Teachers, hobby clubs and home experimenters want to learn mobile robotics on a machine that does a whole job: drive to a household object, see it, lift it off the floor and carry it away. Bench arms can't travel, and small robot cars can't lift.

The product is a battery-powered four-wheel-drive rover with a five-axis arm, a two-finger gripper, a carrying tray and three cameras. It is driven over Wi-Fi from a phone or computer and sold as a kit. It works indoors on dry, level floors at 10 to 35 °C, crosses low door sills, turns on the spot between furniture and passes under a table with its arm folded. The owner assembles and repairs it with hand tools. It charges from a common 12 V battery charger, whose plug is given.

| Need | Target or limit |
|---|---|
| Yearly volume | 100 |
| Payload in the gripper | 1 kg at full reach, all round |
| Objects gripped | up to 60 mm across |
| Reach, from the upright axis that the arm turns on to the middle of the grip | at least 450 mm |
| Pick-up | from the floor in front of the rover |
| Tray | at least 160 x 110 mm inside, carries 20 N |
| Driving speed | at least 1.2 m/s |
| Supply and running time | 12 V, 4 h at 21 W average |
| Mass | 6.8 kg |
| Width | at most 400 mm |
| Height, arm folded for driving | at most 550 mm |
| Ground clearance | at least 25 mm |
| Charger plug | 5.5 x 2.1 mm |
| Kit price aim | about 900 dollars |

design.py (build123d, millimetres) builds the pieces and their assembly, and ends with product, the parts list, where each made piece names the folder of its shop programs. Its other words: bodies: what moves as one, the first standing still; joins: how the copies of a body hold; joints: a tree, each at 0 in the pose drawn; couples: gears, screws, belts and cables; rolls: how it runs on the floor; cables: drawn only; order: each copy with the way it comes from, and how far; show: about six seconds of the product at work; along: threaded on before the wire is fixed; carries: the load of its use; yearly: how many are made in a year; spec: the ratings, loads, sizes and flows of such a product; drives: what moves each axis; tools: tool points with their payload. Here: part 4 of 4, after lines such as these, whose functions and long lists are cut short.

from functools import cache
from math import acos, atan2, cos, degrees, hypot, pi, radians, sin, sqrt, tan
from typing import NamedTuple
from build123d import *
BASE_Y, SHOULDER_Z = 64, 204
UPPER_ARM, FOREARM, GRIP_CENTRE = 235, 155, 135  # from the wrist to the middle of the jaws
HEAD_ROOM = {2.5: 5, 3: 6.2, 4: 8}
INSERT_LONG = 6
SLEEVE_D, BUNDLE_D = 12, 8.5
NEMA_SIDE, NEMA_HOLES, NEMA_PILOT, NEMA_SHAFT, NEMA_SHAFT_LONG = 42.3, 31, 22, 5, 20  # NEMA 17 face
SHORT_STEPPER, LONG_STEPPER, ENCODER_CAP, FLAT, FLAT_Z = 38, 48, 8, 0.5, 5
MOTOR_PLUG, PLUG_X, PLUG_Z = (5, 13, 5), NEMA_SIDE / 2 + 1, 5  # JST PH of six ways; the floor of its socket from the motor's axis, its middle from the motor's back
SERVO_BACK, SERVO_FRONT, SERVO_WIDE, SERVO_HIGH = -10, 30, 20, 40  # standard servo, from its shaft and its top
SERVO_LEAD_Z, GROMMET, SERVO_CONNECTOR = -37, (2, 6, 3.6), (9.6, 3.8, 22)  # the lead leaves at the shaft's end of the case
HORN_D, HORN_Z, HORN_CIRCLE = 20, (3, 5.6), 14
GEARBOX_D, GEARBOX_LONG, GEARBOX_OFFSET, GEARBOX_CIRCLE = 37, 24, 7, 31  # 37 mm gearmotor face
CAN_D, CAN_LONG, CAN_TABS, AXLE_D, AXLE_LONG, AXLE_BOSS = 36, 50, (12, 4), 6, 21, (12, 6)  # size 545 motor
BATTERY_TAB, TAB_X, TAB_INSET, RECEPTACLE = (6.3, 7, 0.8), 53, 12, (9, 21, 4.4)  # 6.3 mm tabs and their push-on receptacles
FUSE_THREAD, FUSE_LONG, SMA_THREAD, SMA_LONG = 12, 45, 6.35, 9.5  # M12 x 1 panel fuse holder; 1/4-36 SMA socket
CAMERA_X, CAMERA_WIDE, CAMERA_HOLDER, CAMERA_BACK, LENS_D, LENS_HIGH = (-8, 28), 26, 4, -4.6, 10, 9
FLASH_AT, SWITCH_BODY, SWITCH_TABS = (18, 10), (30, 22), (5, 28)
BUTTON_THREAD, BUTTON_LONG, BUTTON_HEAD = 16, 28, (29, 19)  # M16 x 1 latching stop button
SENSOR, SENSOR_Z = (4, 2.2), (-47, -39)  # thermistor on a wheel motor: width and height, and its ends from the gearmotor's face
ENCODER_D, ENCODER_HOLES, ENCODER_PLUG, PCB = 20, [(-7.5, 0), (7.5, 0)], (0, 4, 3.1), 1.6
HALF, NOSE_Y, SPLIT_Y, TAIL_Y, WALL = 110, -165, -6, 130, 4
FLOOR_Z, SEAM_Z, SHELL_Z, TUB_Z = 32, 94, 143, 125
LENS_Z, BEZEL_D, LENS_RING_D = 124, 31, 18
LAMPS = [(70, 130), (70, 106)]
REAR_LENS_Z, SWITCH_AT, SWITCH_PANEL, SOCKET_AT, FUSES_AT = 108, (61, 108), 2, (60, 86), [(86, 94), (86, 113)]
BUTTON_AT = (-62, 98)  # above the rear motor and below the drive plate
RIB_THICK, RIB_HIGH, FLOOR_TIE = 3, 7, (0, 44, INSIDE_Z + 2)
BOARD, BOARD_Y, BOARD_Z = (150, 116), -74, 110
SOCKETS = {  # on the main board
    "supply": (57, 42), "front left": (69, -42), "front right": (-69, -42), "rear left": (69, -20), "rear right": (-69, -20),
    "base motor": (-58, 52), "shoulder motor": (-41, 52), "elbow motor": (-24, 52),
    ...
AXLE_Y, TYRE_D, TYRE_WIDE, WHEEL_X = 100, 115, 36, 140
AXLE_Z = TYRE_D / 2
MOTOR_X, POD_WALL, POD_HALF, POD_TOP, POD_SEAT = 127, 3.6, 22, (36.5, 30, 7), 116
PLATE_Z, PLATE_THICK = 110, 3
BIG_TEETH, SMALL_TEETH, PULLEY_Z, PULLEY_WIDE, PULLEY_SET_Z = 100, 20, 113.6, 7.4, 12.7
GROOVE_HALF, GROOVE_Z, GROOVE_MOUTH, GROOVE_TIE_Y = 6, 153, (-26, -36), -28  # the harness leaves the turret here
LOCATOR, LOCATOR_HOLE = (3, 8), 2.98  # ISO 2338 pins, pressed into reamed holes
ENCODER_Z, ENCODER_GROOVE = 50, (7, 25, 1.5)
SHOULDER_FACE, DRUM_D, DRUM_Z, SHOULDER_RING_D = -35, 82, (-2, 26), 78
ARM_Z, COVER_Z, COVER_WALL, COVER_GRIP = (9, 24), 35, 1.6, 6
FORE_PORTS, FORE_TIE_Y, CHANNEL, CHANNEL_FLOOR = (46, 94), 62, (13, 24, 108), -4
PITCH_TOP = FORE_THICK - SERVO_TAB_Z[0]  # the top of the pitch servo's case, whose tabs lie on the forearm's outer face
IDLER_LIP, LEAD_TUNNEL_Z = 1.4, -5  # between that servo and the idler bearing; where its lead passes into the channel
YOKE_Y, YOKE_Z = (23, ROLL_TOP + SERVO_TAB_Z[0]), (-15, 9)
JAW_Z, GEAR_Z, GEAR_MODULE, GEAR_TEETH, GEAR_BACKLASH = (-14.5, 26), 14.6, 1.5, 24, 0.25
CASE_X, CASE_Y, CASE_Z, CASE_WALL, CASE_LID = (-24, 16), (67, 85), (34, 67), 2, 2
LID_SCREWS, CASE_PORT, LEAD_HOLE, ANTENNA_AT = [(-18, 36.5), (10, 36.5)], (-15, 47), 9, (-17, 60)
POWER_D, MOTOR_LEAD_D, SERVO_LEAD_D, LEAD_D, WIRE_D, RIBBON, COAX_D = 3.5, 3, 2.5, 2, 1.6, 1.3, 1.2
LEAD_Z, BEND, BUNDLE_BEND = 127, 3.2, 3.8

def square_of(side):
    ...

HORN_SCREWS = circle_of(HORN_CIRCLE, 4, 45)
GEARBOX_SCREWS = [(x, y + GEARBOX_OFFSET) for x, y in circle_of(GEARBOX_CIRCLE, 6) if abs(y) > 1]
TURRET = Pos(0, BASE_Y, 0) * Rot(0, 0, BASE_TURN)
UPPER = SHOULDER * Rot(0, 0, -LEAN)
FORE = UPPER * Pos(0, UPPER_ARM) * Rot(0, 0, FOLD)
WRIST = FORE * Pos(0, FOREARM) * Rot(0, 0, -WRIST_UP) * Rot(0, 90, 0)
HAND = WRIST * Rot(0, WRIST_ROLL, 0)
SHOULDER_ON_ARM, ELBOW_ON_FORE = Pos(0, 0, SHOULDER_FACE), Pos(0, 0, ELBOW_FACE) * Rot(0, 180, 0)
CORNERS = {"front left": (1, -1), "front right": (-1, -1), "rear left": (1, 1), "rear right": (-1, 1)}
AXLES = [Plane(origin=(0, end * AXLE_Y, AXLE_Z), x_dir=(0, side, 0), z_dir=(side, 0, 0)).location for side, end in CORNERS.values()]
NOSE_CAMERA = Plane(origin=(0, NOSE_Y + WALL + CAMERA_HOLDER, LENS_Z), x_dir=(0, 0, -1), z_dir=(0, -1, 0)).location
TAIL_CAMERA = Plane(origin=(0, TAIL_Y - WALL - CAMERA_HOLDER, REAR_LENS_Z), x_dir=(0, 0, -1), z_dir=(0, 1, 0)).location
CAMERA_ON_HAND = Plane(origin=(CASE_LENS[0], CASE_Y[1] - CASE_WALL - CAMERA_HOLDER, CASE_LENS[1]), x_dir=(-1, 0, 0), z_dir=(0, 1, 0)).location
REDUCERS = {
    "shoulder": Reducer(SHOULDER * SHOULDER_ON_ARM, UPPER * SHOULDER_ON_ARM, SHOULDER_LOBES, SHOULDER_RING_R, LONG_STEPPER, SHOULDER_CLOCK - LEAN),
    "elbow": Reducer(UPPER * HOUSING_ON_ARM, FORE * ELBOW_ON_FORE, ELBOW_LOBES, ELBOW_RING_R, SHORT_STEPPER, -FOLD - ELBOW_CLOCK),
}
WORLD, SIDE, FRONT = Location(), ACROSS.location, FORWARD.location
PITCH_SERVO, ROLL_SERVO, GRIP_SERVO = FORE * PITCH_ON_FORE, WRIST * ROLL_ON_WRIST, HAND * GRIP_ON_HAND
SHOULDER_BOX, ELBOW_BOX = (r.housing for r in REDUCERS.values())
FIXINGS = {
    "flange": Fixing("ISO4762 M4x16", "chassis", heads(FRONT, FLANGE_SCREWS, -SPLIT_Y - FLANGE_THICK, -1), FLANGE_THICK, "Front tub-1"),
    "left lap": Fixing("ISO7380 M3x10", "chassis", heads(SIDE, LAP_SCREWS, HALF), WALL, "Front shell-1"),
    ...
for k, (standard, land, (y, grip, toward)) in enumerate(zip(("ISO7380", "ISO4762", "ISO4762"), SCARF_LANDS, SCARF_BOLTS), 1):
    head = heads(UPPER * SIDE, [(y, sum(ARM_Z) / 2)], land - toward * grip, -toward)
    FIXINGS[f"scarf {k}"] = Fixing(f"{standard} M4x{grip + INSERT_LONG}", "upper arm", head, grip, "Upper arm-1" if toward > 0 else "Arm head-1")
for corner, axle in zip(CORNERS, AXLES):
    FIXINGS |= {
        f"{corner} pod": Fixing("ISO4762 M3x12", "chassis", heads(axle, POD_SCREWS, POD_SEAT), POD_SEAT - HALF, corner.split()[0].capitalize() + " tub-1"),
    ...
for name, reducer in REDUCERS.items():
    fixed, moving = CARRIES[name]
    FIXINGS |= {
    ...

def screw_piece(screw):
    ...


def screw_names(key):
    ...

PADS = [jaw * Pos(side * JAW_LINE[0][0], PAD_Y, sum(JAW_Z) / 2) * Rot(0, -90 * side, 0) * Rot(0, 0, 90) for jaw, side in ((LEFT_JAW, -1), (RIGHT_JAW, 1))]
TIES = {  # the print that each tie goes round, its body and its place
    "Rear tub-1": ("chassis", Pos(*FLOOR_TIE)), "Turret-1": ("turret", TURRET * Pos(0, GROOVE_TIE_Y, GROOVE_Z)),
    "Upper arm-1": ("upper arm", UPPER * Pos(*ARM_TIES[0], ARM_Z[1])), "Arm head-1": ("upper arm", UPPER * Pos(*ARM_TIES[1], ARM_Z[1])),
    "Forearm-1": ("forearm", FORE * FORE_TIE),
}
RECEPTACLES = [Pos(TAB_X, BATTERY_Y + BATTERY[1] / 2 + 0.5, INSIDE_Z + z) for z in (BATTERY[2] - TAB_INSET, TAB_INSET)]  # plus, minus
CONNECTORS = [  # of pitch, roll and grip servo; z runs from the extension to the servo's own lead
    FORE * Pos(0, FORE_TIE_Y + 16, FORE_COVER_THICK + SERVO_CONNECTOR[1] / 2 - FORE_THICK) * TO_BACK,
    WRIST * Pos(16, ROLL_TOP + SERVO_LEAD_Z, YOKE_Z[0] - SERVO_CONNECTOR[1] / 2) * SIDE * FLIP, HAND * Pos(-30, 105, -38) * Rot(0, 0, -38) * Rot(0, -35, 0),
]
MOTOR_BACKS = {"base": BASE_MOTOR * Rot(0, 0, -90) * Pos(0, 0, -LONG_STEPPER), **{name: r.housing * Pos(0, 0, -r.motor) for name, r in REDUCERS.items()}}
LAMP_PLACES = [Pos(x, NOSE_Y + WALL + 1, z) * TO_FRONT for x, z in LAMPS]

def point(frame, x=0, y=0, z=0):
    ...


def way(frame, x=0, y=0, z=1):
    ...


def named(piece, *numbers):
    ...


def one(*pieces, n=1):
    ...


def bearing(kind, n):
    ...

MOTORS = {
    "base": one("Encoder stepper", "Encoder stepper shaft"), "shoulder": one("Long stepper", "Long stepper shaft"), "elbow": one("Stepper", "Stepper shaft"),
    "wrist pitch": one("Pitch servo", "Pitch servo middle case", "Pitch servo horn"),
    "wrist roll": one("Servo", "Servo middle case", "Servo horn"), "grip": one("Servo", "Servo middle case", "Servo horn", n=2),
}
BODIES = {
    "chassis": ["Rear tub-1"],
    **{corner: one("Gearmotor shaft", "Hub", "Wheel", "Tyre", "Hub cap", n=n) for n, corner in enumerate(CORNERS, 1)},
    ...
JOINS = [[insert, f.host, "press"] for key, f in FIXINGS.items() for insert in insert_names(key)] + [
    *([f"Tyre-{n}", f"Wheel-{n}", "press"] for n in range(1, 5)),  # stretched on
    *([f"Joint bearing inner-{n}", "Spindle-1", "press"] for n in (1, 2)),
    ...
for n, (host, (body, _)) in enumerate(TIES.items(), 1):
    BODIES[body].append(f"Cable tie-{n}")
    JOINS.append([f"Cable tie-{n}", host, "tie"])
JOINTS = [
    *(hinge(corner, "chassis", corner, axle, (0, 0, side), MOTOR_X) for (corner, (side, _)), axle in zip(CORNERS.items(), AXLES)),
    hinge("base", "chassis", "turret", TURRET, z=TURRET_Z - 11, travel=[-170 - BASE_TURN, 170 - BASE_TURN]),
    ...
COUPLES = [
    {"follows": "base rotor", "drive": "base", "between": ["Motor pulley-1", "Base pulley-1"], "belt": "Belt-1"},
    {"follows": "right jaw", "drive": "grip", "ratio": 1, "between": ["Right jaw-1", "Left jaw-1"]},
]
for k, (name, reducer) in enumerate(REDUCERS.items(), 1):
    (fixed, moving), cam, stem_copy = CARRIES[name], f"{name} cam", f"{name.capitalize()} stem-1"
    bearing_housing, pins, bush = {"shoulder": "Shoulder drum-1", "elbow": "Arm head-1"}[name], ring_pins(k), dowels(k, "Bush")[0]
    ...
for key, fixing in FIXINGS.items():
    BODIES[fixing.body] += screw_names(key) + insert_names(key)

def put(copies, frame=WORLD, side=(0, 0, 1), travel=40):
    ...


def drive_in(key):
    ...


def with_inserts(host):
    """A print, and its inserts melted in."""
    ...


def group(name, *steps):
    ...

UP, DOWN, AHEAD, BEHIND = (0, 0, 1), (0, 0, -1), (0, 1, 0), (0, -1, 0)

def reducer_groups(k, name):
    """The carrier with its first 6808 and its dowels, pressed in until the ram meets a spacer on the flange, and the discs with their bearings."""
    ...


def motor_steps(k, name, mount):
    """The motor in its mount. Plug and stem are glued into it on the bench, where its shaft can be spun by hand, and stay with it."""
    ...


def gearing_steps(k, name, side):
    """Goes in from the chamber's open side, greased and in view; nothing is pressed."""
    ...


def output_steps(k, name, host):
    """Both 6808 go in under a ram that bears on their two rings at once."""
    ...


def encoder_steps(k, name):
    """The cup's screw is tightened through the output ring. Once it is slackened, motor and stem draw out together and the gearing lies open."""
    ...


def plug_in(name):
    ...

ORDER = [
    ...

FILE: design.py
    group("shoulder", *output_steps(1, "shoulder", "Shoulder drum-1"), *gearing_steps(1, "shoulder", DOWN), put("@shoulder motor", SHOULDER_BOX, DOWN, 55), drive_in("bell")),
    group("turret", *with_inserts("Turret-1"), put("@shoulder"), drive_in("drum foot")),
    group("spindle", {"put": ["Spindle-1"]}, put(bearing("Joint", 1)), put("Spindle dowel-1", side=DOWN)),
    group("base drive", {"put": ["Drive plate-1"]}, put(MOTORS["base"], side=DOWN), drive_in("base motor"), put("Motor pulley-1"), drive_in("base pulley"), plug_in("base")),
    group("rear deck", *with_inserts("Rear deck-1"), drive_in("base stop"), put("@spindle", side=DOWN), put(bearing("Joint", 2)), put("@turret"),
          put("Base pulley-1", side=DOWN), drive_in("spindle"), put(named("Spacer", 1, 2, 3, 4), side=DOWN), put("@base drive", side=DOWN),
          {"put": ["Belt-1"], "in_place": "wound"},  # an endless belt, slipped over both pulleys while the plate is loose
          drive_in("drive plate")),
    put("@rear deck", travel=80), drive_in("rear deck"),  # the harness is drawn up through the spindle, plug by plug, as the deck comes down
    group("upper arm", *with_inserts("Upper arm-1")), put("@upper arm", UPPER, travel=15), drive_in("shoulder link"), *encoder_steps(1, "shoulder"),
    *reducer_groups(2, "elbow"), group("elbow motor", *motor_steps(2, "elbow", "Elbow housing-1"), *gearing_steps(2, "elbow", UP)),
    group("elbow", *output_steps(2, "elbow", "Arm head-1"), put("@elbow motor", ELBOW_BOX, DOWN, 55), drive_in("elbow housing")),
    put("@elbow", UPPER, (-1, 0, 0)), *(drive_in(f"scarf {k}") for k in (2, 3, 1)),
    group("forearm", *with_inserts("Forearm-1"), put(bearing("Small", 3), FORE), put(MOTORS["wrist pitch"], PITCH_SERVO, BEHIND, 30), drive_in("pitch servo")),
    put("@forearm", FORE, DOWN, 20), drive_in("elbow link"), *encoder_steps(2, "elbow"),
    group("wrist", *with_inserts("Wrist yoke-1"), put(MOTORS["wrist roll"], ROLL_SERVO, BEHIND, 30), drive_in("roll servo")),
    put("@wrist", FORE, DOWN, 65), drive_in("pitch horn"), put("Idler cheek-1", FORE, travel=20), drive_in("cheek"),
    group("gripper frame", *with_inserts("Gripper frame-1")), put("@gripper frame", HAND, AHEAD, 20), drive_in("roll horn"),
    put(MOTORS["grip"], HAND, DOWN), drive_in("grip servo"),
    group("left jaw", {"put": ["Left jaw-1"]}, put("Jaw pad-1", PADS[0], travel=10)), put("@left jaw", HAND, travel=45), drive_in("grip horn"),
    group("right jaw", {"put": ["Right jaw-1"]}, put("Jaw pad-2", PADS[1], travel=10), put(bearing("Jaw", 1), HAND, DOWN, 10), put("Shim-2", HAND, travel=10), put(bearing("Jaw", 2), HAND, travel=10)),
    put("Shim-1", HAND, travel=10), put("@right jaw", HAND, travel=45), put("Shim-3", HAND, travel=10), drive_in("jaw pivot"),
    group("camera lid", {"put": ["Camera lid-1"]}, put("Antenna socket-1", HAND, AHEAD, 15), put("Antenna nut-1", HAND, BEHIND, 15)),
    group("wrist camera", {"put": ["Camera case-1"]}, put("Camera-3", HAND, BEHIND, 30), put("@camera lid", HAND, BEHIND, 20), drive_in("camera lid")),
    put("@wrist camera", HAND, AHEAD, 30), drive_in("camera case"), put("Antenna-1", HAND, BEHIND, 10),
    *(step for n, (corner, axle) in enumerate(zip(CORNERS, AXLES), 1) for step in (
        put(f"Hub-{n}", axle, travel=20), drive_in(f"{corner} hub"),
        group(f"{corner} wheel", {"put": [f"Wheel-{n}"]}, put(f"Tyre-{n}", axle)),
        put(f"@{corner} wheel", axle, travel=25), put(f"Hub cap-{n}", axle, travel=15), drive_in(f"{corner} cap"))),
    # The harness is laid in the open channels of both links, plugged in and tied; then the covers go on, and last the battery goes in from below.
    plug_in("shoulder"), plug_in("elbow"),
    put("Servo connector-1", FORE, DOWN, 15), put(named("Servo connector", 2, 3), WRIST, DOWN, 15), {"put": named("Cable tie", *range(2, len(TIES) + 1)), "in_place": "tied"},
    put("Forearm cover-1", FORE, DOWN, 10), drive_in("forearm cover"),
    group("arm cover", *with_inserts("Arm cover-1")), put("@arm cover", UPPER, travel=20), drive_in("cover"), drive_in("cover top"),
    group("front deck", *with_inserts("Front deck-1")), put("@front deck"), drive_in("front deck"), put("Tray cradle-1"), put("Tray-1"), put(screw_names("tray"), travel=80),
    group("battery", {"put": ["Battery-1"]}, put(named("Receptacle", 1, 2), side=AHEAD, travel=15)),
    put("@battery", side=DOWN, travel=75), put("Battery hatch-1", side=DOWN, travel=20), drive_in("front hatch"), drive_in("rear hatch"),
]


class Stop(NamedTuple):
    """A place that a cable passes, and its direction there."""
    body: str
    at: Vector
    way: Vector


def stop(body, frame, at, heading):
    return Stop(body, Vector(point(frame, *at)), Vector(way(frame, *heading)).normalized())


def run(d, body, frame, *corners, after=()):
    """Straight runs from corner to corner, with bends of BEND diameters; it carries on from the stops in after."""
    at = [s.at for s in after[-1:]] + [Vector(point(frame, *corner)) for corner in corners]
    ways = [(b - a).normalized() for a, b in zip(at, at[1:])]
    stops = list(after) or [Stop(body, at[0], ways[0])]
    for corner, into, out in zip(at[1:], ways, ways[1:]):
        reach = BEND * d * tan(radians(into.get_angle(out)) / 2)
        if (corner - into * reach - stops[-1].at).dot(into) > d:
            stops.append(Stop(body, corner - into * reach, into))
        stops.append(Stop(body, corner + out * reach, out))
    return (stops if (at[-1] - stops[-1].at).dot(ways[-1]) > d else stops[:-1]) + [Stop(body, at[-1], ways[-1])]


def lane(stops, radius, angle):
    """The way of one lead in a bundle, off its middle."""
    side, last, shifted = Vector(radius, 0).rotate(Axis.Z, angle), stops[0].way, []
    for s in stops:
        side -= (last + s.way) * (side.dot(s.way) / (1 + last.dot(s.way)))
        shifted.append(s._replace(at=s.at + side))
        last = s.way
    return shifted


def cable(d, stops, finish="black rubber"):
    return {"d": d, "finish": finish, "through": [[s.body, list(s.at), list(s.way)] for s in stops]}


def from_board(d, socket, *corners, pin=0, high=LEAD_Z):
    """A lead that rises from its socket. pin: how far its contact lies from the socket's middle, in x and y."""
    x, y = (a + b for a, b in zip(SOCKETS[socket], pin or (0, 0)))
    return run(d, "chassis", WORLD, (x, y + BOARD_Y, BOARD_Z + PCB), (x, y + BOARD_Y, high), *corners)


def from_inlet(d, pole, *corners):
    """A lead that leaves the mouth of the board's XT60 to the rear."""
    x, z = SOCKETS["supply"][0] + 3.6 * pole, BOARD_Z + PCB + POWER_D / 2
    return run(d, "chassis", WORLD, (x, BOARD_Y + BOARD[1] / 2, z), (x, DROP_Y, z), *corners)


MAST_LOOP = [stop("turret", TURRET, (-11, -45, 167), (-0.72, -0.05, 0.69)), stop("turret", TURRET, (-40, -52, 193), (-0.65, -0.35, 0.68)), stop("turret", TURRET, (-56, -61, 240), (-0.1, 0.2, 1)),
             stop("turret", TURRET, (-47, -12, 280), (0.5, 0.85, 0.05)), stop("upper arm", UPPER, (4, 54, ARM_Z[0] + 4), (0, -0.1, 1))]
SHOULDER_LOOP = [stop("upper arm", UPPER, (11, 86, ARM_Z[0] + 2), (-0.35, -0.1, -1)), stop("upper arm", TURRET, (-40, 12, 290), (-1, -0.15, -0.1)),
                 stop("turret", TURRET, (-72, 26, 258), (-0.1, 0.5, -0.86)), stop("turret", TURRET, (-65, 45, 227), (0.25, 0.45, -0.85))]
ELBOW_LOOP = [stop("upper arm", UPPER, (20, 197, COVER_Z + 2), (0.3, 0.3, 1)), stop("upper arm", UPPER, (26, 202, 66), (0, 0, 1)), stop("upper arm", UPPER, (-11, 193, 103), (-1, -0.1, 0)),
              stop("forearm", UPPER, (-48, 197, 66), (0, 0.2, -1)), stop("forearm", FORE, (0, FORE_PORTS[0], 4), (0, 0, -1))]
CAMERA_LOOP = [stop("forearm", FORE, (0, FORE_PORTS[1] + 6, 1), (-0.2, 0.1, 1)), stop("forearm", FORE, (-12, 127, 56), (-0.05, 0.65, 0.75)), stop("wrist", FORE, (14, 172, 84), (0.8, 0.6, -0.1)),
               stop("hand", HAND, (-54, 48, 23), (0.9, 0.3, 0.3)), stop("hand", HAND, (-19, 55, 33), (0.8, -0.1, 0.55))]
WRIST_LOOP = [stop("forearm", FORE, (0, FORE_PORTS[1] - 6, 1), (-0.55, 0.3, 1)), stop("forearm", FORE, (-25, 126, 21), (-0.25, 0.95, 0)), stop("wrist", WRIST, (-13, 6, -30), (0.15, 0.9, -0.4)),
              stop("wrist", WRIST, (-6, 46, -25), (0.15, 0.8, 0.55))]

# The bundle's way down behind the battery, up the base axis, where 100 mm of it are free to twist, and through turret, upper arm and forearm
DROP_Y, LOOP_Z, CHANNEL_Z, FORE_Z = 23, FLOOR_TIE[2] + BUNDLE_D / 2, ARM_Z[1] + BUNDLE_D / 2, CHANNEL_FLOOR - BUNDLE_D / 2
TO_AXIS = run(BUNDLE_BEND, "chassis", WORLD, (0, DROP_Y, PLATE_Z + 2), (0, DROP_Y, LOOP_Z), (0, BASE_Y, LOOP_Z), (0, BASE_Y, PLATE_Z))
TO_ARM = run(BUNDLE_BEND, "turret", TURRET, (0, 0, GROOVE_Z + BUNDLE_D / 2), (0, -44, GROOVE_Z + BUNDLE_D / 2), (-11, -45, 167), after=TO_AXIS)[:-1] + MAST_LOOP
TO_ELBOW = run(BUNDLE_BEND, "upper arm", UPPER, *[(x, y, CHANNEL_Z) for x, y in ((4, 53), (16, 96), (16, 120), (22, 150), (19, 168), (19, 184))], after=TO_ARM)[:-1] + ELBOW_LOOP
TO_WRIST = run(BUNDLE_BEND, "forearm", FORE, (0, FORE_PORTS[0], FORE_Z), (0, FORE_TIE_Y + 6, FORE_Z), after=TO_ELBOW)
PLUG_END, GROMMET_END = (PLUG_X + MOTOR_PLUG[0], 0, PLUG_Z), (SERVO_BACK - GROMMET[0], 0, SERVO_LEAD_Z)
BUNDLE = ["elbow encoder", "pitch servo", "wrist camera", "roll servo", "grip servo", "shoulder encoder", "shoulder motor"]  # in this order round the elbow motor's lead


def arm_lead(d, socket, bundle, body, frame, *corners):
    """From its socket into the bundle, along its lane of the bundle, and on to its unit."""
    shared = lane(bundle, (BUNDLE_D - d) / 2, 360 * BUNDLE.index(socket) / len(BUNDLE)) if socket in BUNDLE else bundle
    x, y, z = shared[0].at
    return cable(d, run(d, body, frame, *corners, after=from_board(d, socket, (x, y, LEAD_Z), (x, y, z))[:-1] + shared))


def servo_lead(body, servo, connector, *corners, finish="black rubber"):
    """A servo's own flat lead, from its grommet to its plug; drawn without its spare length"""
    return cable(RIBBON, run(RIBBON, body, servo, GROMMET_END, *corners, point(servo.inverse() * connector, z=SERVO_CONNECTOR[2])), finish)


def wheel_lead(corner, pole):
    """To a front motor down the board's side and in over the motor, to a rear one over the board and down behind the battery."""
    (side, end), tab = CORNERS[corner], MOTOR_X - GEARBOX_LONG - CAN_LONG - CAN_TABS[1]
    y, z, high = end * AXLE_Y, AXLE_Z + GEARBOX_OFFSET + CAN_TABS[0] * pole, LEAD_Z + 2 * pole
    beside, behind = (side * 81, SOCKETS[corner][1] + BOARD_Y + 2 * pole), (side * (28 + 2 * pole), DROP_Y)
    down = [(*behind, high), (*behind, z)] if end > 0 else [(*beside, high), (*beside, SEAM_Z - 2 * pole), (side * (tab - 12), y, SEAM_Z - 2 * pole)]
    stops = from_board(WIRE_D, corner, *down, (side * (tab - 12), y, z), (side * tab, y, z), pin=(0, 1.98 * pole), high=high)
    return cable(WIRE_D, stops, RED if pole > 0 else "black rubber")


def sensor_lead(corner):
    """To a front motor's thermistor down past the board's side, to a rear one's down behind the battery and in over the motor."""
    (side, end), top = CORNERS[corner], AXLE_Z + GEARBOX_OFFSET + CAN_D / 2
    x, y, z = side * (MOTOR_X + sum(SENSOR_Z) / 2), end * AXLE_Y, top + SENSOR[1] / 2
    if end < 0:
        way_down = [(x, y, LEAD_Z), (x, y, top + SENSOR[1])]
    else:
        way_down = [(side * 38, DROP_Y, LEAD_Z), (side * 38, DROP_Y, z), (side * 40, y, z), (side * (MOTOR_X + SENSOR_Z[0]), y, z)]
    return cable(RIBBON, from_board(RIBBON, f"{corner} sensor", *way_down))


RED = "#b3201c rubber"
(_, TAB_Y, PLUS_Z), (_, _, MINUS_Z) = (point(place, y=RECEPTACLE[1]) for place in RECEPTACLES)
(SWITCH_X, SWITCH_Z), (JACK_X, JACK_Z), SWITCH_Y, JACK_Y = SWITCH_AT, SOCKET_AT, TAIL_Y - SWITCH_TABS[1], TAIL_Y - 13
(FUSE_X, MAIN_Z), (_, CHARGE_Z), FUSE_Y = *FUSES_AT, TAIL_Y - FUSE_LONG
SWITCH_IN, SWITCH_OUT = SWITCH_X + SWITCH_TABS[0], SWITCH_X - SWITCH_TABS[0]
BASE_PLUG, BASE_ENCODER_PLUG = point(MOTOR_BACKS["base"], *PLUG_END), point(MOTOR_BACKS["base"], PLUG_X, 0, -ENCODER_CAP / 2)
CAMERA_PLUG = (21, -6, CAMERA_BACK - 1)

# The battery (12.8 V, 14.6 on charge) feeds the board through a 25 A fuse, the 30 A main switch, which cuts every drive, 2.5 mm2 wire and an XT60; it is charged
# through a 3 A fuse. Rails, all on the main board; each thin lead hangs behind a resettable fuse or a stepper driver's current limit:
#   battery, 22 A with every drive at its peak: two wheel bridges (held to 7 A each), three TMC5160 modules (2.4 A), the arm controller and the three converters (5.7 A)
#   12 V, 5 A from an XL4015: pitch servo, 3 A stalled, fused at 3 A.  6 V, 5 A from another: roll and grip servos, 1.9 A stalled and fused at 2 A each
#   5 V, 3 A from the LM2596: cameras (fused at 0.75 A each), encoders (0.1 A), driver logic.  3.3 V, 1 A from the AMS1117: rover controller
# Each unit has one lead from the socket of its name. Each kind of lead has a housing of its own, and every supply runs ground, plus, signal:
#   wheel motors (JST VH, 10 A): a bridge of four MOSFETs a side, which loses 0.6 W at the rated 2 x 2.6 A, and whose current the rover controller reads
#     from a shunt; each motor is fused at 4 A and has two 0.5 mm2 wires
#   base, shoulder and elbow steppers (JST XH, 3 A): a TMC5160 with outside MOSFETs each, good for 3 A rms, four cores of 0.25 mm2, at up to 1.7, 1.7 and 1.5 A rms a
#     phase (2.4, 2.4 and 2.1 A peak; 1.2 W lost), which gives the catalogue's holding torque in microsteps. The arm controller sets the current by the load over
#     the SPI bus; the drivers keep it at standstill and through its reset
#   base, shoulder and elbow encoders (JST PH of three ways): channels 0 to 2 of a 12 bit converter whose reference is their own supply, 0.09 degrees a count.
#     Shoulder and elbow read the joint itself, so they know it at power-up; the base reads its motor, and is homed on its stop
#   pitch servo (Micro-Fit of two rows, 5 A), roll and grip servos (Micro-Fit of one row): outputs A2 to A4 of the arm controller, through extension leads of
#     three 0.35 mm2 cores that end in a servo socket
#   nose, tail and wrist cameras (JST PH of two ways): 5 V; their video goes by Wi-Fi.  Lamps (JST ZH): outputs IO32 and IO33 of the rover controller
#   wheel motor thermistors (JST GH of two ways): channels 3 to 6 of the encoders' converter; a turn is paused at 60 C
#   stop button (JST PH of four ways): one contact carries the gate supply of the wheel bridges, the other holds the stepper drivers enabled. The arm controller
#     reads it too, and keeps the servos where they are. Turned free, it starts nothing until the next command
# Air rises from the vents in the floor past the board, and leaves by those in the front deck.
# The robot has no brakes or fan: the arm is laid down before it is switched off, and when the battery's gauge runs low.
# If it isn't, it sinks and drives its steppers as generators: a suppressor diode at the board's inlet (SMCJ15A) holds the battery rail under 19 V.
CABLES = [
    *(cable(SLEEVE_D, loop, "#151517 cloth") for loop in (MAST_LOOP, SHOULDER_LOOP, ELBOW_LOOP, CAMERA_LOOP, WRIST_LOOP)),
    # Battery to fuse, fuse to switch, switch to board, board to battery; both of the battery's leads have the slack to lower it out of the hatch
    cable(POWER_D, run(POWER_D, "chassis", WORLD, (TAB_X, TAB_Y, PLUS_Z), (TAB_X, 52, PLUS_Z), (61, 54, 42), (FUSE_X, 58, 42), (FUSE_X - 3, 64, MAIN_Z), (FUSE_X - 3, FUSE_Y, MAIN_Z)), RED),
    cable(POWER_D, run(POWER_D, "chassis", WORLD, (FUSE_X + 3, FUSE_Y, MAIN_Z), (FUSE_X + 3, 70, MAIN_Z), (SWITCH_IN, 70, SWITCH_Z), (SWITCH_IN, SWITCH_Y, SWITCH_Z)), RED),
    cable(POWER_D, from_inlet(POWER_D, 1, (SWITCH_OUT, 70, SWITCH_Z), (SWITCH_OUT, SWITCH_Y, SWITCH_Z)), RED),
    cable(POWER_D, from_inlet(POWER_D, -1, (96, 46, 82), (88, 74, 54), (TAB_X, 74, MINUS_Z), (TAB_X, TAB_Y, MINUS_Z))),
    # Charging socket to its fuse, that fuse to the battery's side of the main fuse, the minus of the board's plug to the socket
    cable(WIRE_D, run(WIRE_D, "chassis", WORLD, (JACK_X + 1.5, JACK_Y, JACK_Z), (JACK_X + 1.5, 106, JACK_Z), (72, 76, CHARGE_Z), (FUSE_X - 3, 76, CHARGE_Z), (FUSE_X - 3, FUSE_Y, CHARGE_Z)), RED),
    cable(WIRE_D, run(WIRE_D, "chassis", WORLD, (FUSE_X + 3, FUSE_Y, CHARGE_Z), (FUSE_X + 3, 78, CHARGE_Z), (FUSE_X - 3, 78, MAIN_Z + 2), (FUSE_X - 3, FUSE_Y, MAIN_Z + 2)), RED),
    cable(WIRE_D, from_inlet(WIRE_D, -1, (50, 60, 100), (JACK_X - 1.5, 106, JACK_Z), (JACK_X - 1.5, JACK_Y, JACK_Z))),
    # In the chassis
    *(wheel_lead(corner, pole) for corner in CORNERS for pole in (1, -1)),
    *(sensor_lead(corner) for corner in CORNERS),
    cable(LEAD_D, from_board(LEAD_D, "stop button", (-82, -4, LEAD_Z), (-89.5, 24, BUTTON_AT[1]), (-89.5, 90, BUTTON_AT[1]), (BUTTON_AT[0], 90, BUTTON_AT[1]),
                             (BUTTON_AT[0], TAIL_Y - BUTTON_LONG, BUTTON_AT[1]))),  # between base motor and column
    cable(MOTOR_LEAD_D, from_board(MOTOR_LEAD_D, "base motor", (-74, 2, LEAD_Z), (BASE_PLUG[0], DROP_Y - 2, 108), (BASE_PLUG[0], DROP_Y - 2, BASE_PLUG[2]), BASE_PLUG)),
    cable(LEAD_D, from_board(LEAD_D, "base encoder", (-20, -4, LEAD_Z), (-44, DROP_Y, 108), (BASE_PLUG[0], DROP_Y, BASE_ENCODER_PLUG[2]), BASE_ENCODER_PLUG)),
    cable(LEAD_D, from_board(LEAD_D, "tail camera", (40, -4, LEAD_Z), (28, 36, 94), (6, 90, REAR_LENS_Z - CAMERA_PLUG[0]), point(TAIL_CAMERA, *CAMERA_PLUG))),
    cable(LEAD_D, from_board(LEAD_D, "nose camera", (0, -139, LEAD_Z), (-6, -139, LENS_Z - CAMERA_PLUG[0]), point(NOSE_CAMERA, *CAMERA_PLUG))),
    *(cable(LEAD_D, from_board(LEAD_D, f"{colour} lamp", (x - 16, -140, LEAD_Z), (x, -144, z), point(place, z=-4))) for colour, place, (x, z) in zip(("green", "clear"), LAMP_PLACES, LAMPS)),
    # Up the arm
    arm_lead(MOTOR_LEAD_D, "shoulder motor", run(MOTOR_LEAD_D, "upper arm", UPPER, (4, 54, CHANNEL_Z - 1), (14, 88, CHANNEL_Z - 1), (11, 86, ARM_Z[0] + 2), after=TO_ARM)[:-1] + SHOULDER_LOOP,
             "turret", MOTOR_BACKS["shoulder"], (58, 0, 25), (44, 0, PLUG_Z), PLUG_END),
    arm_lead(LEAD_D, "shoulder encoder", TO_ARM, "upper arm", UPPER, (4, 51, CHANNEL_Z), (0, 26, CHANNEL_Z), (0, 13, SHOULDER_FACE + ENCODER_Z + ENCODER_PLUG[2]),
             point(SHOULDER_ON_ARM * Pos(0, 0, ENCODER_Z), *ENCODER_PLUG)),
    arm_lead(MOTOR_LEAD_D, "elbow motor", TO_ELBOW[:-2], "upper arm", MOTOR_BACKS["elbow"], (50, 6, -24), (42, 0, PLUG_Z), PLUG_END),
    arm_lead(LEAD_D, "elbow encoder", TO_ELBOW, "forearm", REDUCERS["elbow"].link * Pos(0, 0, ENCODER_Z), (0, FORE_PORTS[0], ENCODER_PLUG[2]), ENCODER_PLUG),
    arm_lead(SERVO_LEAD_D, "pitch servo", TO_WRIST, "forearm", CONNECTORS[0], (0, 0, -4), (0, 0, 0)),
    arm_lead(SERVO_LEAD_D, "roll servo", TO_WRIST + WRIST_LOOP, "wrist", CONNECTORS[1], (21, 3, 18), (21, 3, -20), (0, 0, -20), (0, 0, 0)),
    arm_lead(SERVO_LEAD_D, "grip servo", TO_WRIST + WRIST_LOOP, "hand", HAND, (-8, 64, -18), (-11, 88, -42), point(HAND.inverse() * CONNECTORS[2], z=-5), point(HAND.inverse() * CONNECTORS[2])),
    servo_lead("forearm", PITCH_SERVO, CONNECTORS[0], *[(x, y, SERVO_LEAD_Z) for x, y in ((-17, 0), (-17, -11.2), (33.5, -11.2))], *[(x, 0, -PITCH_TOP - LEAD_TUNNEL_Z) for x in (33.5, 47)]),
    servo_lead("wrist", ROLL_SERVO, CONNECTORS[1], (-17, 0, SERVO_LEAD_Z), (-17, SERVO_CONNECTOR[1] / 2 - YOKE_Z[0], SERVO_LEAD_Z)),

    servo_lead("hand", GRIP_SERVO, CONNECTORS[2], (-17, 0, SERVO_LEAD_Z), (-19, 6, -29.6), point(GRIP_SERVO.inverse() * CONNECTORS[2], z=SERVO_CONNECTOR[2] + 4.6), finish=RED),
    cable(COAX_D, run(COAX_D, "hand", HAND, (ANTENNA_AT[0], CASE_Y[0] + 1.5, ANTENNA_AT[1]), (ANTENNA_AT[0], CASE_Y[1] - CASE_WALL - CAMERA_HOLDER - PCB, ANTENNA_AT[1]))),  # antenna pigtail
    arm_lead(LEAD_D, "wrist camera", TO_WRIST + [stop("forearm", FORE, (0, FORE_PORTS[1] - 8, FORE_Z + 2.5), AHEAD)] + CAMERA_LOOP, "hand", HAND * CAMERA_ON_HAND, (18, -7, -28), (21, -6, -16), CAMERA_PLUG),
]

BLACK, YELLOW = "#1c1c1e plastic", "#f2a900 plastic"
BLACK_PRINTS = ["Rear tub", "Front tub", "Front shell", "Rear deck", "Front deck", "Tray cradle", "Battery hatch", "Board shelf", "Camera clamp", "Motor pod", "Wheel", "Base pulley", "Turret",
                "Shoulder drum", "Shoulder ring", "Elbow ring", "Upper arm", "Arm cover",
                "Forearm", "Forearm cover", "Wrist yoke", "Idler cheek", "Gripper frame", "Camera case"]
MOTOR_MOUNTS = ["Shoulder bell", "Elbow housing"]  # a holding stepper is too hot for PETG
YELLOW_PRINTS = ["Tray", "Hub cap", "Arm head", "Left jaw", "Right jaw", "Camera lid"]


def made(name, material, finish, **more):
    return {name: {"folder": name.lower().replace(" ", "_"), "material": material, "finish": finish, **more}}


def bought(name, finish, material, grams, **more):
    return {"bought": name, "finish": finish, "material": material, "grams": grams, **more}


def tapped(d, points, z0, z1, on=WORLD):
    return [{"male": False, "d": d, "pitch": 0.5, "from": point(on, x, y, z0), "to": point(on, x, y, z1)} for x, y in points]


def thread(male, d, pitch, z0, z1):
    return [{"male": male, "d": d, "pitch": pitch, "from": [0, 0, z0], "to": [0, 0, z1]}]


GEARMOTOR = "DC gear motor 37 mm, size 545, 12 V, 45:1, 225 rpm, 0.8 N m at 2.6 A, stall 2.2 N m at 6.5 A"
STEPPER, LONG_STEPPER_NAME = "stepper motor NEMA 17 x 38, 0.42 N m, 1.5 A, hollow shaft", "stepper motor NEMA 17 x 48, 0.59 N m, 1.7 A, hollow shaft"
ENCODER_STEPPER = "stepper motor NEMA 17 x 48, 0.59 N m, 1.7 A, with 12 bit magnetic encoder"
SERVO_NAMES = {"Servo": "standard servo 25 kg cm, 6 V, 1.9 A, steel gears, output in two ball bearings, with round aluminium horn",
               "Pitch servo": "standard brushless servo 60 kg cm, 12 V, 3 A, steel gears, output in two ball bearings, with round aluminium horn"}
JOINT_BEARING_NAME = "ball bearing 6808-2RS 40x52x7"
NEMA_THREADS = tapped(3, square_of(NEMA_HOLES), 0, -5)
PIECES = {
    **{name: spec for piece in BLACK_PRINTS for name, spec in made(piece, "PETG", BLACK).items()},
    **{name: spec for piece in YELLOW_PRINTS for name, spec in made(piece, "PETG", YELLOW).items()},
    **{name: spec for piece in MOTOR_MOUNTS for name, spec in made(piece, "ASA", BLACK).items()},
    **made("Tyre", "rubber NR", "black rubber"),
    **made("Jaw pad", "rubber NR", "#f2b62a rubber"),
    **made("Hub", "aluminium 6061-T6", "aluminium"),
    **made("Spindle", "aluminium 6061-T6", "aluminium"),
    **made("Carrier", "aluminium 6061-T6", "aluminium"),
    **made("Magnet cup", "aluminium 6061-T6", "aluminium"),
    **made("Stem plug", "aluminium 6061-T6", "aluminium"),
    **made("Cam", "aluminium 7075-T6", "aluminium"),
    **{name: spec for joint in ("Shoulder", "Elbow") for name, spec in (made(f"{joint} disc", "acetal (POM)", "white plastic") | made(f"{joint} stem", "stainless steel 304", "steel")).items()},
    **made("Drive plate", "aluminium 5052-H32", "aluminium"),
    **made("Main board", "FR4", "green plastic"),
    "Battery": bought("LiFePO4 battery 12 V 7 Ah, 151 x 65 x 94, with 25 A protection board and thermistor", "#2a3140 plastic", "ABS", 900),
    "Receptacle": bought("insulated push-on receptacle 6.3 mm, spring clip, 25 A", "#d9b521 plastic", "PA6", 1.5),
    "Camera": bought("Wi-Fi camera module OV2640, 5 V 1.2 W", "black plastic", "FR4", 9),
    "Encoder": bought("magnetic encoder module AS5600, 12 bit, 5 V", "white plastic", "FR4", 2),
    "Green lamp": {"bought": "LED 5", "finish": "#35e89a plastic"},
    "Clear lamp": {"bought": "LED 5", "finish": "clear"},
    "Main switch": bought("snap-in rocker switch 30 x 22, 30 A at 14 V DC", "black plastic", "PA6", 15),
    "Charging socket": {"bought": "JACK 5.5x2.1"},
    "Socket nut": {"bought": "ISO4035 M8x1"},
    **{f"{name} fuse": bought(f"panel fuse holder 6.3 x 32, 30 A, with {amps} A fuse", "black plastic", "PBT-GF30", 12, threads=thread(True, FUSE_THREAD, 1, 0, -12))
       for name, amps in (("Main", 25), ("Charging", 3))},
    "Fuse nut": bought("panel nut M12 x 1", "black plastic", "PA6", 0.3, threads=thread(False, FUSE_THREAD, 1, 0, 3)),
    "Stop button": bought("latching stop button 16 mm, turn to release, two opening contacts", "#c4161c plastic", "PA6", 18, threads=thread(True, BUTTON_THREAD, 1, 0, -12)),
    "Button nut": bought("panel nut M16 x 1", "black plastic", "PA6", 0.3, threads=thread(False, BUTTON_THREAD, 1, 0, 3)),
    "Motor sensor": bought("NTC thermistor 10 kohm, insulated, with leads", "black plastic", "PA6", 0.2),
    "Antenna socket": bought("SMA antenna socket", "brass", "brass C360", 3, threads=thread(True, SMA_THREAD, 25.4 / 36, -CASE_LID, SMA_LONG)),
    "Antenna": bought("SMA stub antenna 2.4 GHz", "black rubber", "brass C360", 2.5, threads=thread(False, SMA_THREAD, 25.4 / 36, -4, 0)),
    "Antenna nut": bought("SMA panel nut", "brass", "brass C360", 0.4, threads=thread(False, SMA_THREAD, 25.4 / 36, 0, 2)),
    "Foam strip": bought("self-adhesive EPDM foam tape 12 x 3", "black rubber", "foam", 0.7),
    "Cable tie": bought("cable tie 2.5 x 100", "black plastic", "PA6", 0.1, flexible=True),
    "Gearmotor": bought(GEARMOTOR, "steel", "steel", 274, threads=tapped(3, GEARBOX_SCREWS, 0, -5.5)),
    "Gearmotor shaft": bought(GEARMOTOR, "steel", "steel", 6),
    "Stepper": bought(STEPPER, "#26262a paint", "steel", 276, threads=NEMA_THREADS),
    "Stepper shaft": bought(STEPPER, "steel", "steel", 4),
    "Encoder stepper": bought(ENCODER_STEPPER, "#26262a paint", "steel", 398, threads=NEMA_THREADS),
    "Encoder stepper shaft": bought(ENCODER_STEPPER, "steel", "steel", 4),
    "Long stepper": bought(LONG_STEPPER_NAME, "#26262a paint", "steel", 386, threads=NEMA_THREADS),
    "Long stepper shaft": bought(LONG_STEPPER_NAME, "steel", "steel", 4),
    "Servo": bought(SERVO_NAMES["Servo"], "#2b2b2d plastic", "PA6-GF30", 51),
    "Servo middle case": bought(SERVO_NAMES["Servo"], "#c8286e paint", "aluminium", 9),
    "Pitch servo": bought(SERVO_NAMES["Pitch servo"], "#2b2b2d paint", "aluminium", 70),
    "Pitch servo middle case": bought(SERVO_NAMES["Pitch servo"], "#2b2b2d paint", "aluminium", 9),
    "Motor plug": bought("JST PH plug, 6 ways", "white plastic", "PA6", 0.3),
    "Servo connector": bought("servo plug and socket, 3 ways, 2.54 mm", "black plastic", "PA6", 0.8),
    **{f"{piece} horn": bought(name, "aluminium", "aluminium", 4, threads=tapped(3, HORN_SCREWS, *HORN_Z[::-1])) for piece, name in SERVO_NAMES.items()},
    "Motor pulley": bought("GT2 timing pulley, 20 teeth, 5 mm bore", "aluminium", "aluminium", 5, threads=tapped(3, [(0, PULLEY_SET_Z)], -8, -NEMA_SHAFT / 2, SIDE)),
    "Belt": bought("GT2 timing belt 260 x 6", "black rubber", "rubber CR", 2),
    "Spacer": bought("spacer M3, 6 x 12", "aluminium", "aluminium", 0.7),
    "Magnet": {"bought": "MAGNET 6x3"},  # magnetised across its diameter
    "Dowel": bought("hardened dowel pin ISO 8734, 5 m6 x 45", "steel", "bearing steel 100Cr6", 6.9),
    "Spindle dowel": bought("hardened dowel pin ISO 8734, 5 m6 x 35", "steel", "bearing steel 100Cr6", 5.4),
    "Locating pin": {"bought": f"ISO2338 {LOCATOR[0]}x{LOCATOR[1]}"},
    "Ring pin": bought("needle roller DIN 5402, 3 x 15.8", "steel", "bearing steel 100Cr6", 0.87),
    "Bush": bought("oiled sintered bronze bush 5 x 7 x 12", "brass", "sintered bronze", 1.5),
    "Shim": bought("shim ring 4 x 6 x 1", "steel", "steel", 0.1),
    "Joint bearing inner": bought(JOINT_BEARING_NAME, "steel", "bearing steel 100Cr6", 14),
    "Joint bearing outer": bought(JOINT_BEARING_NAME, "steel", "bearing steel 100Cr6", 19),
    **{f"{kind} bearing {ring}": {"bought": f"BEARING {number}"} for kind, number in (("Cam", 6801), ("Small", 688), ("Jaw", 684)) for ring in ("inner", "outer")},
    **{f"Insert M{size}": {"bought": f"INSERT M{size}x{INSERT_LONG}"} for size in HEAD_ROOM},
    **{screw_piece(f.screw): {"bought": f.screw} | ({"finish": "blackened steel"} if f.screw.startswith("ISO7380") else {}) for f in FIXINGS.values()},
}
PIECES[screw_piece(FIXINGS["elbow cup"].screw)]["finish"] = "stainless steel"

product = {
    "name": "With five-axis arm",
    "yearly": 100,
    "pieces": PIECES,
    "bodies": BODIES,
    "joins": JOINS,
    "joints": JOINTS,
    "couples": COUPLES,
    "rolls": {"along": [0, -1, 0], "wheels": [[corner, f"Tyre-{n}"] for n, corner in enumerate(CORNERS, 1)]},
    "drives": [
        # Wheels: peak is what a motor's half of its bridge's 7 A gives; a turn on the spot on rubber asks 0.8 N m, and 0.97 with a full tray
        *({"joint": corner, "by": one("Gearmotor", "Gearmotor shaft", n=n), "rated": 0.8, "peak": 1.1, "speed": 1350} for n, corner in enumerate(CORNERS, 1)),  # 1.35 m/s
        # Steppers: peak is the holding torque at the rated rms current, rated the three quarters of it that are left at speed
        {"joint": "base", "by": MOTORS["base"], "rated": 2.1, "peak": 2.8, "speed": 45},  # 0.59 N m x 5 x 95%
        {"joint": "shoulder", "by": MOTORS["shoulder"], "rated": 11.5, "peak": 15.5, "speed": 30},  # 0.59 N m x 35 x 75%
        {"joint": "elbow", "by": MOTORS["elbow"], "rated": 5.8, "peak": 7.8, "speed": 45},  # 0.42 N m x 25 x 75%
        # Servos: peak is the stall torque, rated the third of it that they hold for long
        {"joint": "wrist pitch", "by": MOTORS["wrist pitch"][::2], "rated": 2, "peak": 5.9, "speed": 90},  # 1 kg out at the pads asks 1.9 N m
        # The hand runs in the roll servo's own two ball bearings; 1 kg at the pads puts about 110 N on each, half of what they bear.
        # 1 kg is carried in the hollow of the jaws, behind the heels of their tips: up to 60 across, that asks 0.5 N m of the grip. The pads pinch small things of up to 0.5 kg
        *({"joint": joint, "by": MOTORS[joint][::2], "rated": 0.8, "peak": 2.3, "speed": 90} for joint in ("wrist roll", "grip")),
    ],
    "tools": [{"on": "Gripper frame-1", "at": point(HAND, 0, GRIP_CENTRE, sum(JAW_Z) / 2), "payload_kg": 1}],
    "carries": [{"on": ["Tray-1"], "newtons": 20}],
    "cables": CABLES,
    "order": ORDER,
    "show": [
        {"move": {"roll": 300, "base": 60, "shoulder": 84, "elbow": -59, "wrist pitch": 71, "wrist roll": 35}, "seconds": 2.8},
        {"move": {"grip": 46}, "seconds": 0.5},
        {"move": {"shoulder": 40, "elbow": -66, "wrist pitch": 111, "wrist roll": 5}, "seconds": 1.5},
        {"move": {"base": 2, "shoulder": 20, "elbow": -30}, "seconds": 1.3},
        {"move": {"elbow": -22, "grip": 25}, "seconds": 0.4},
    ],
    "spec": {"grams": 6800, "volts": 12, "watts": 21, "run_hours": 4},
}
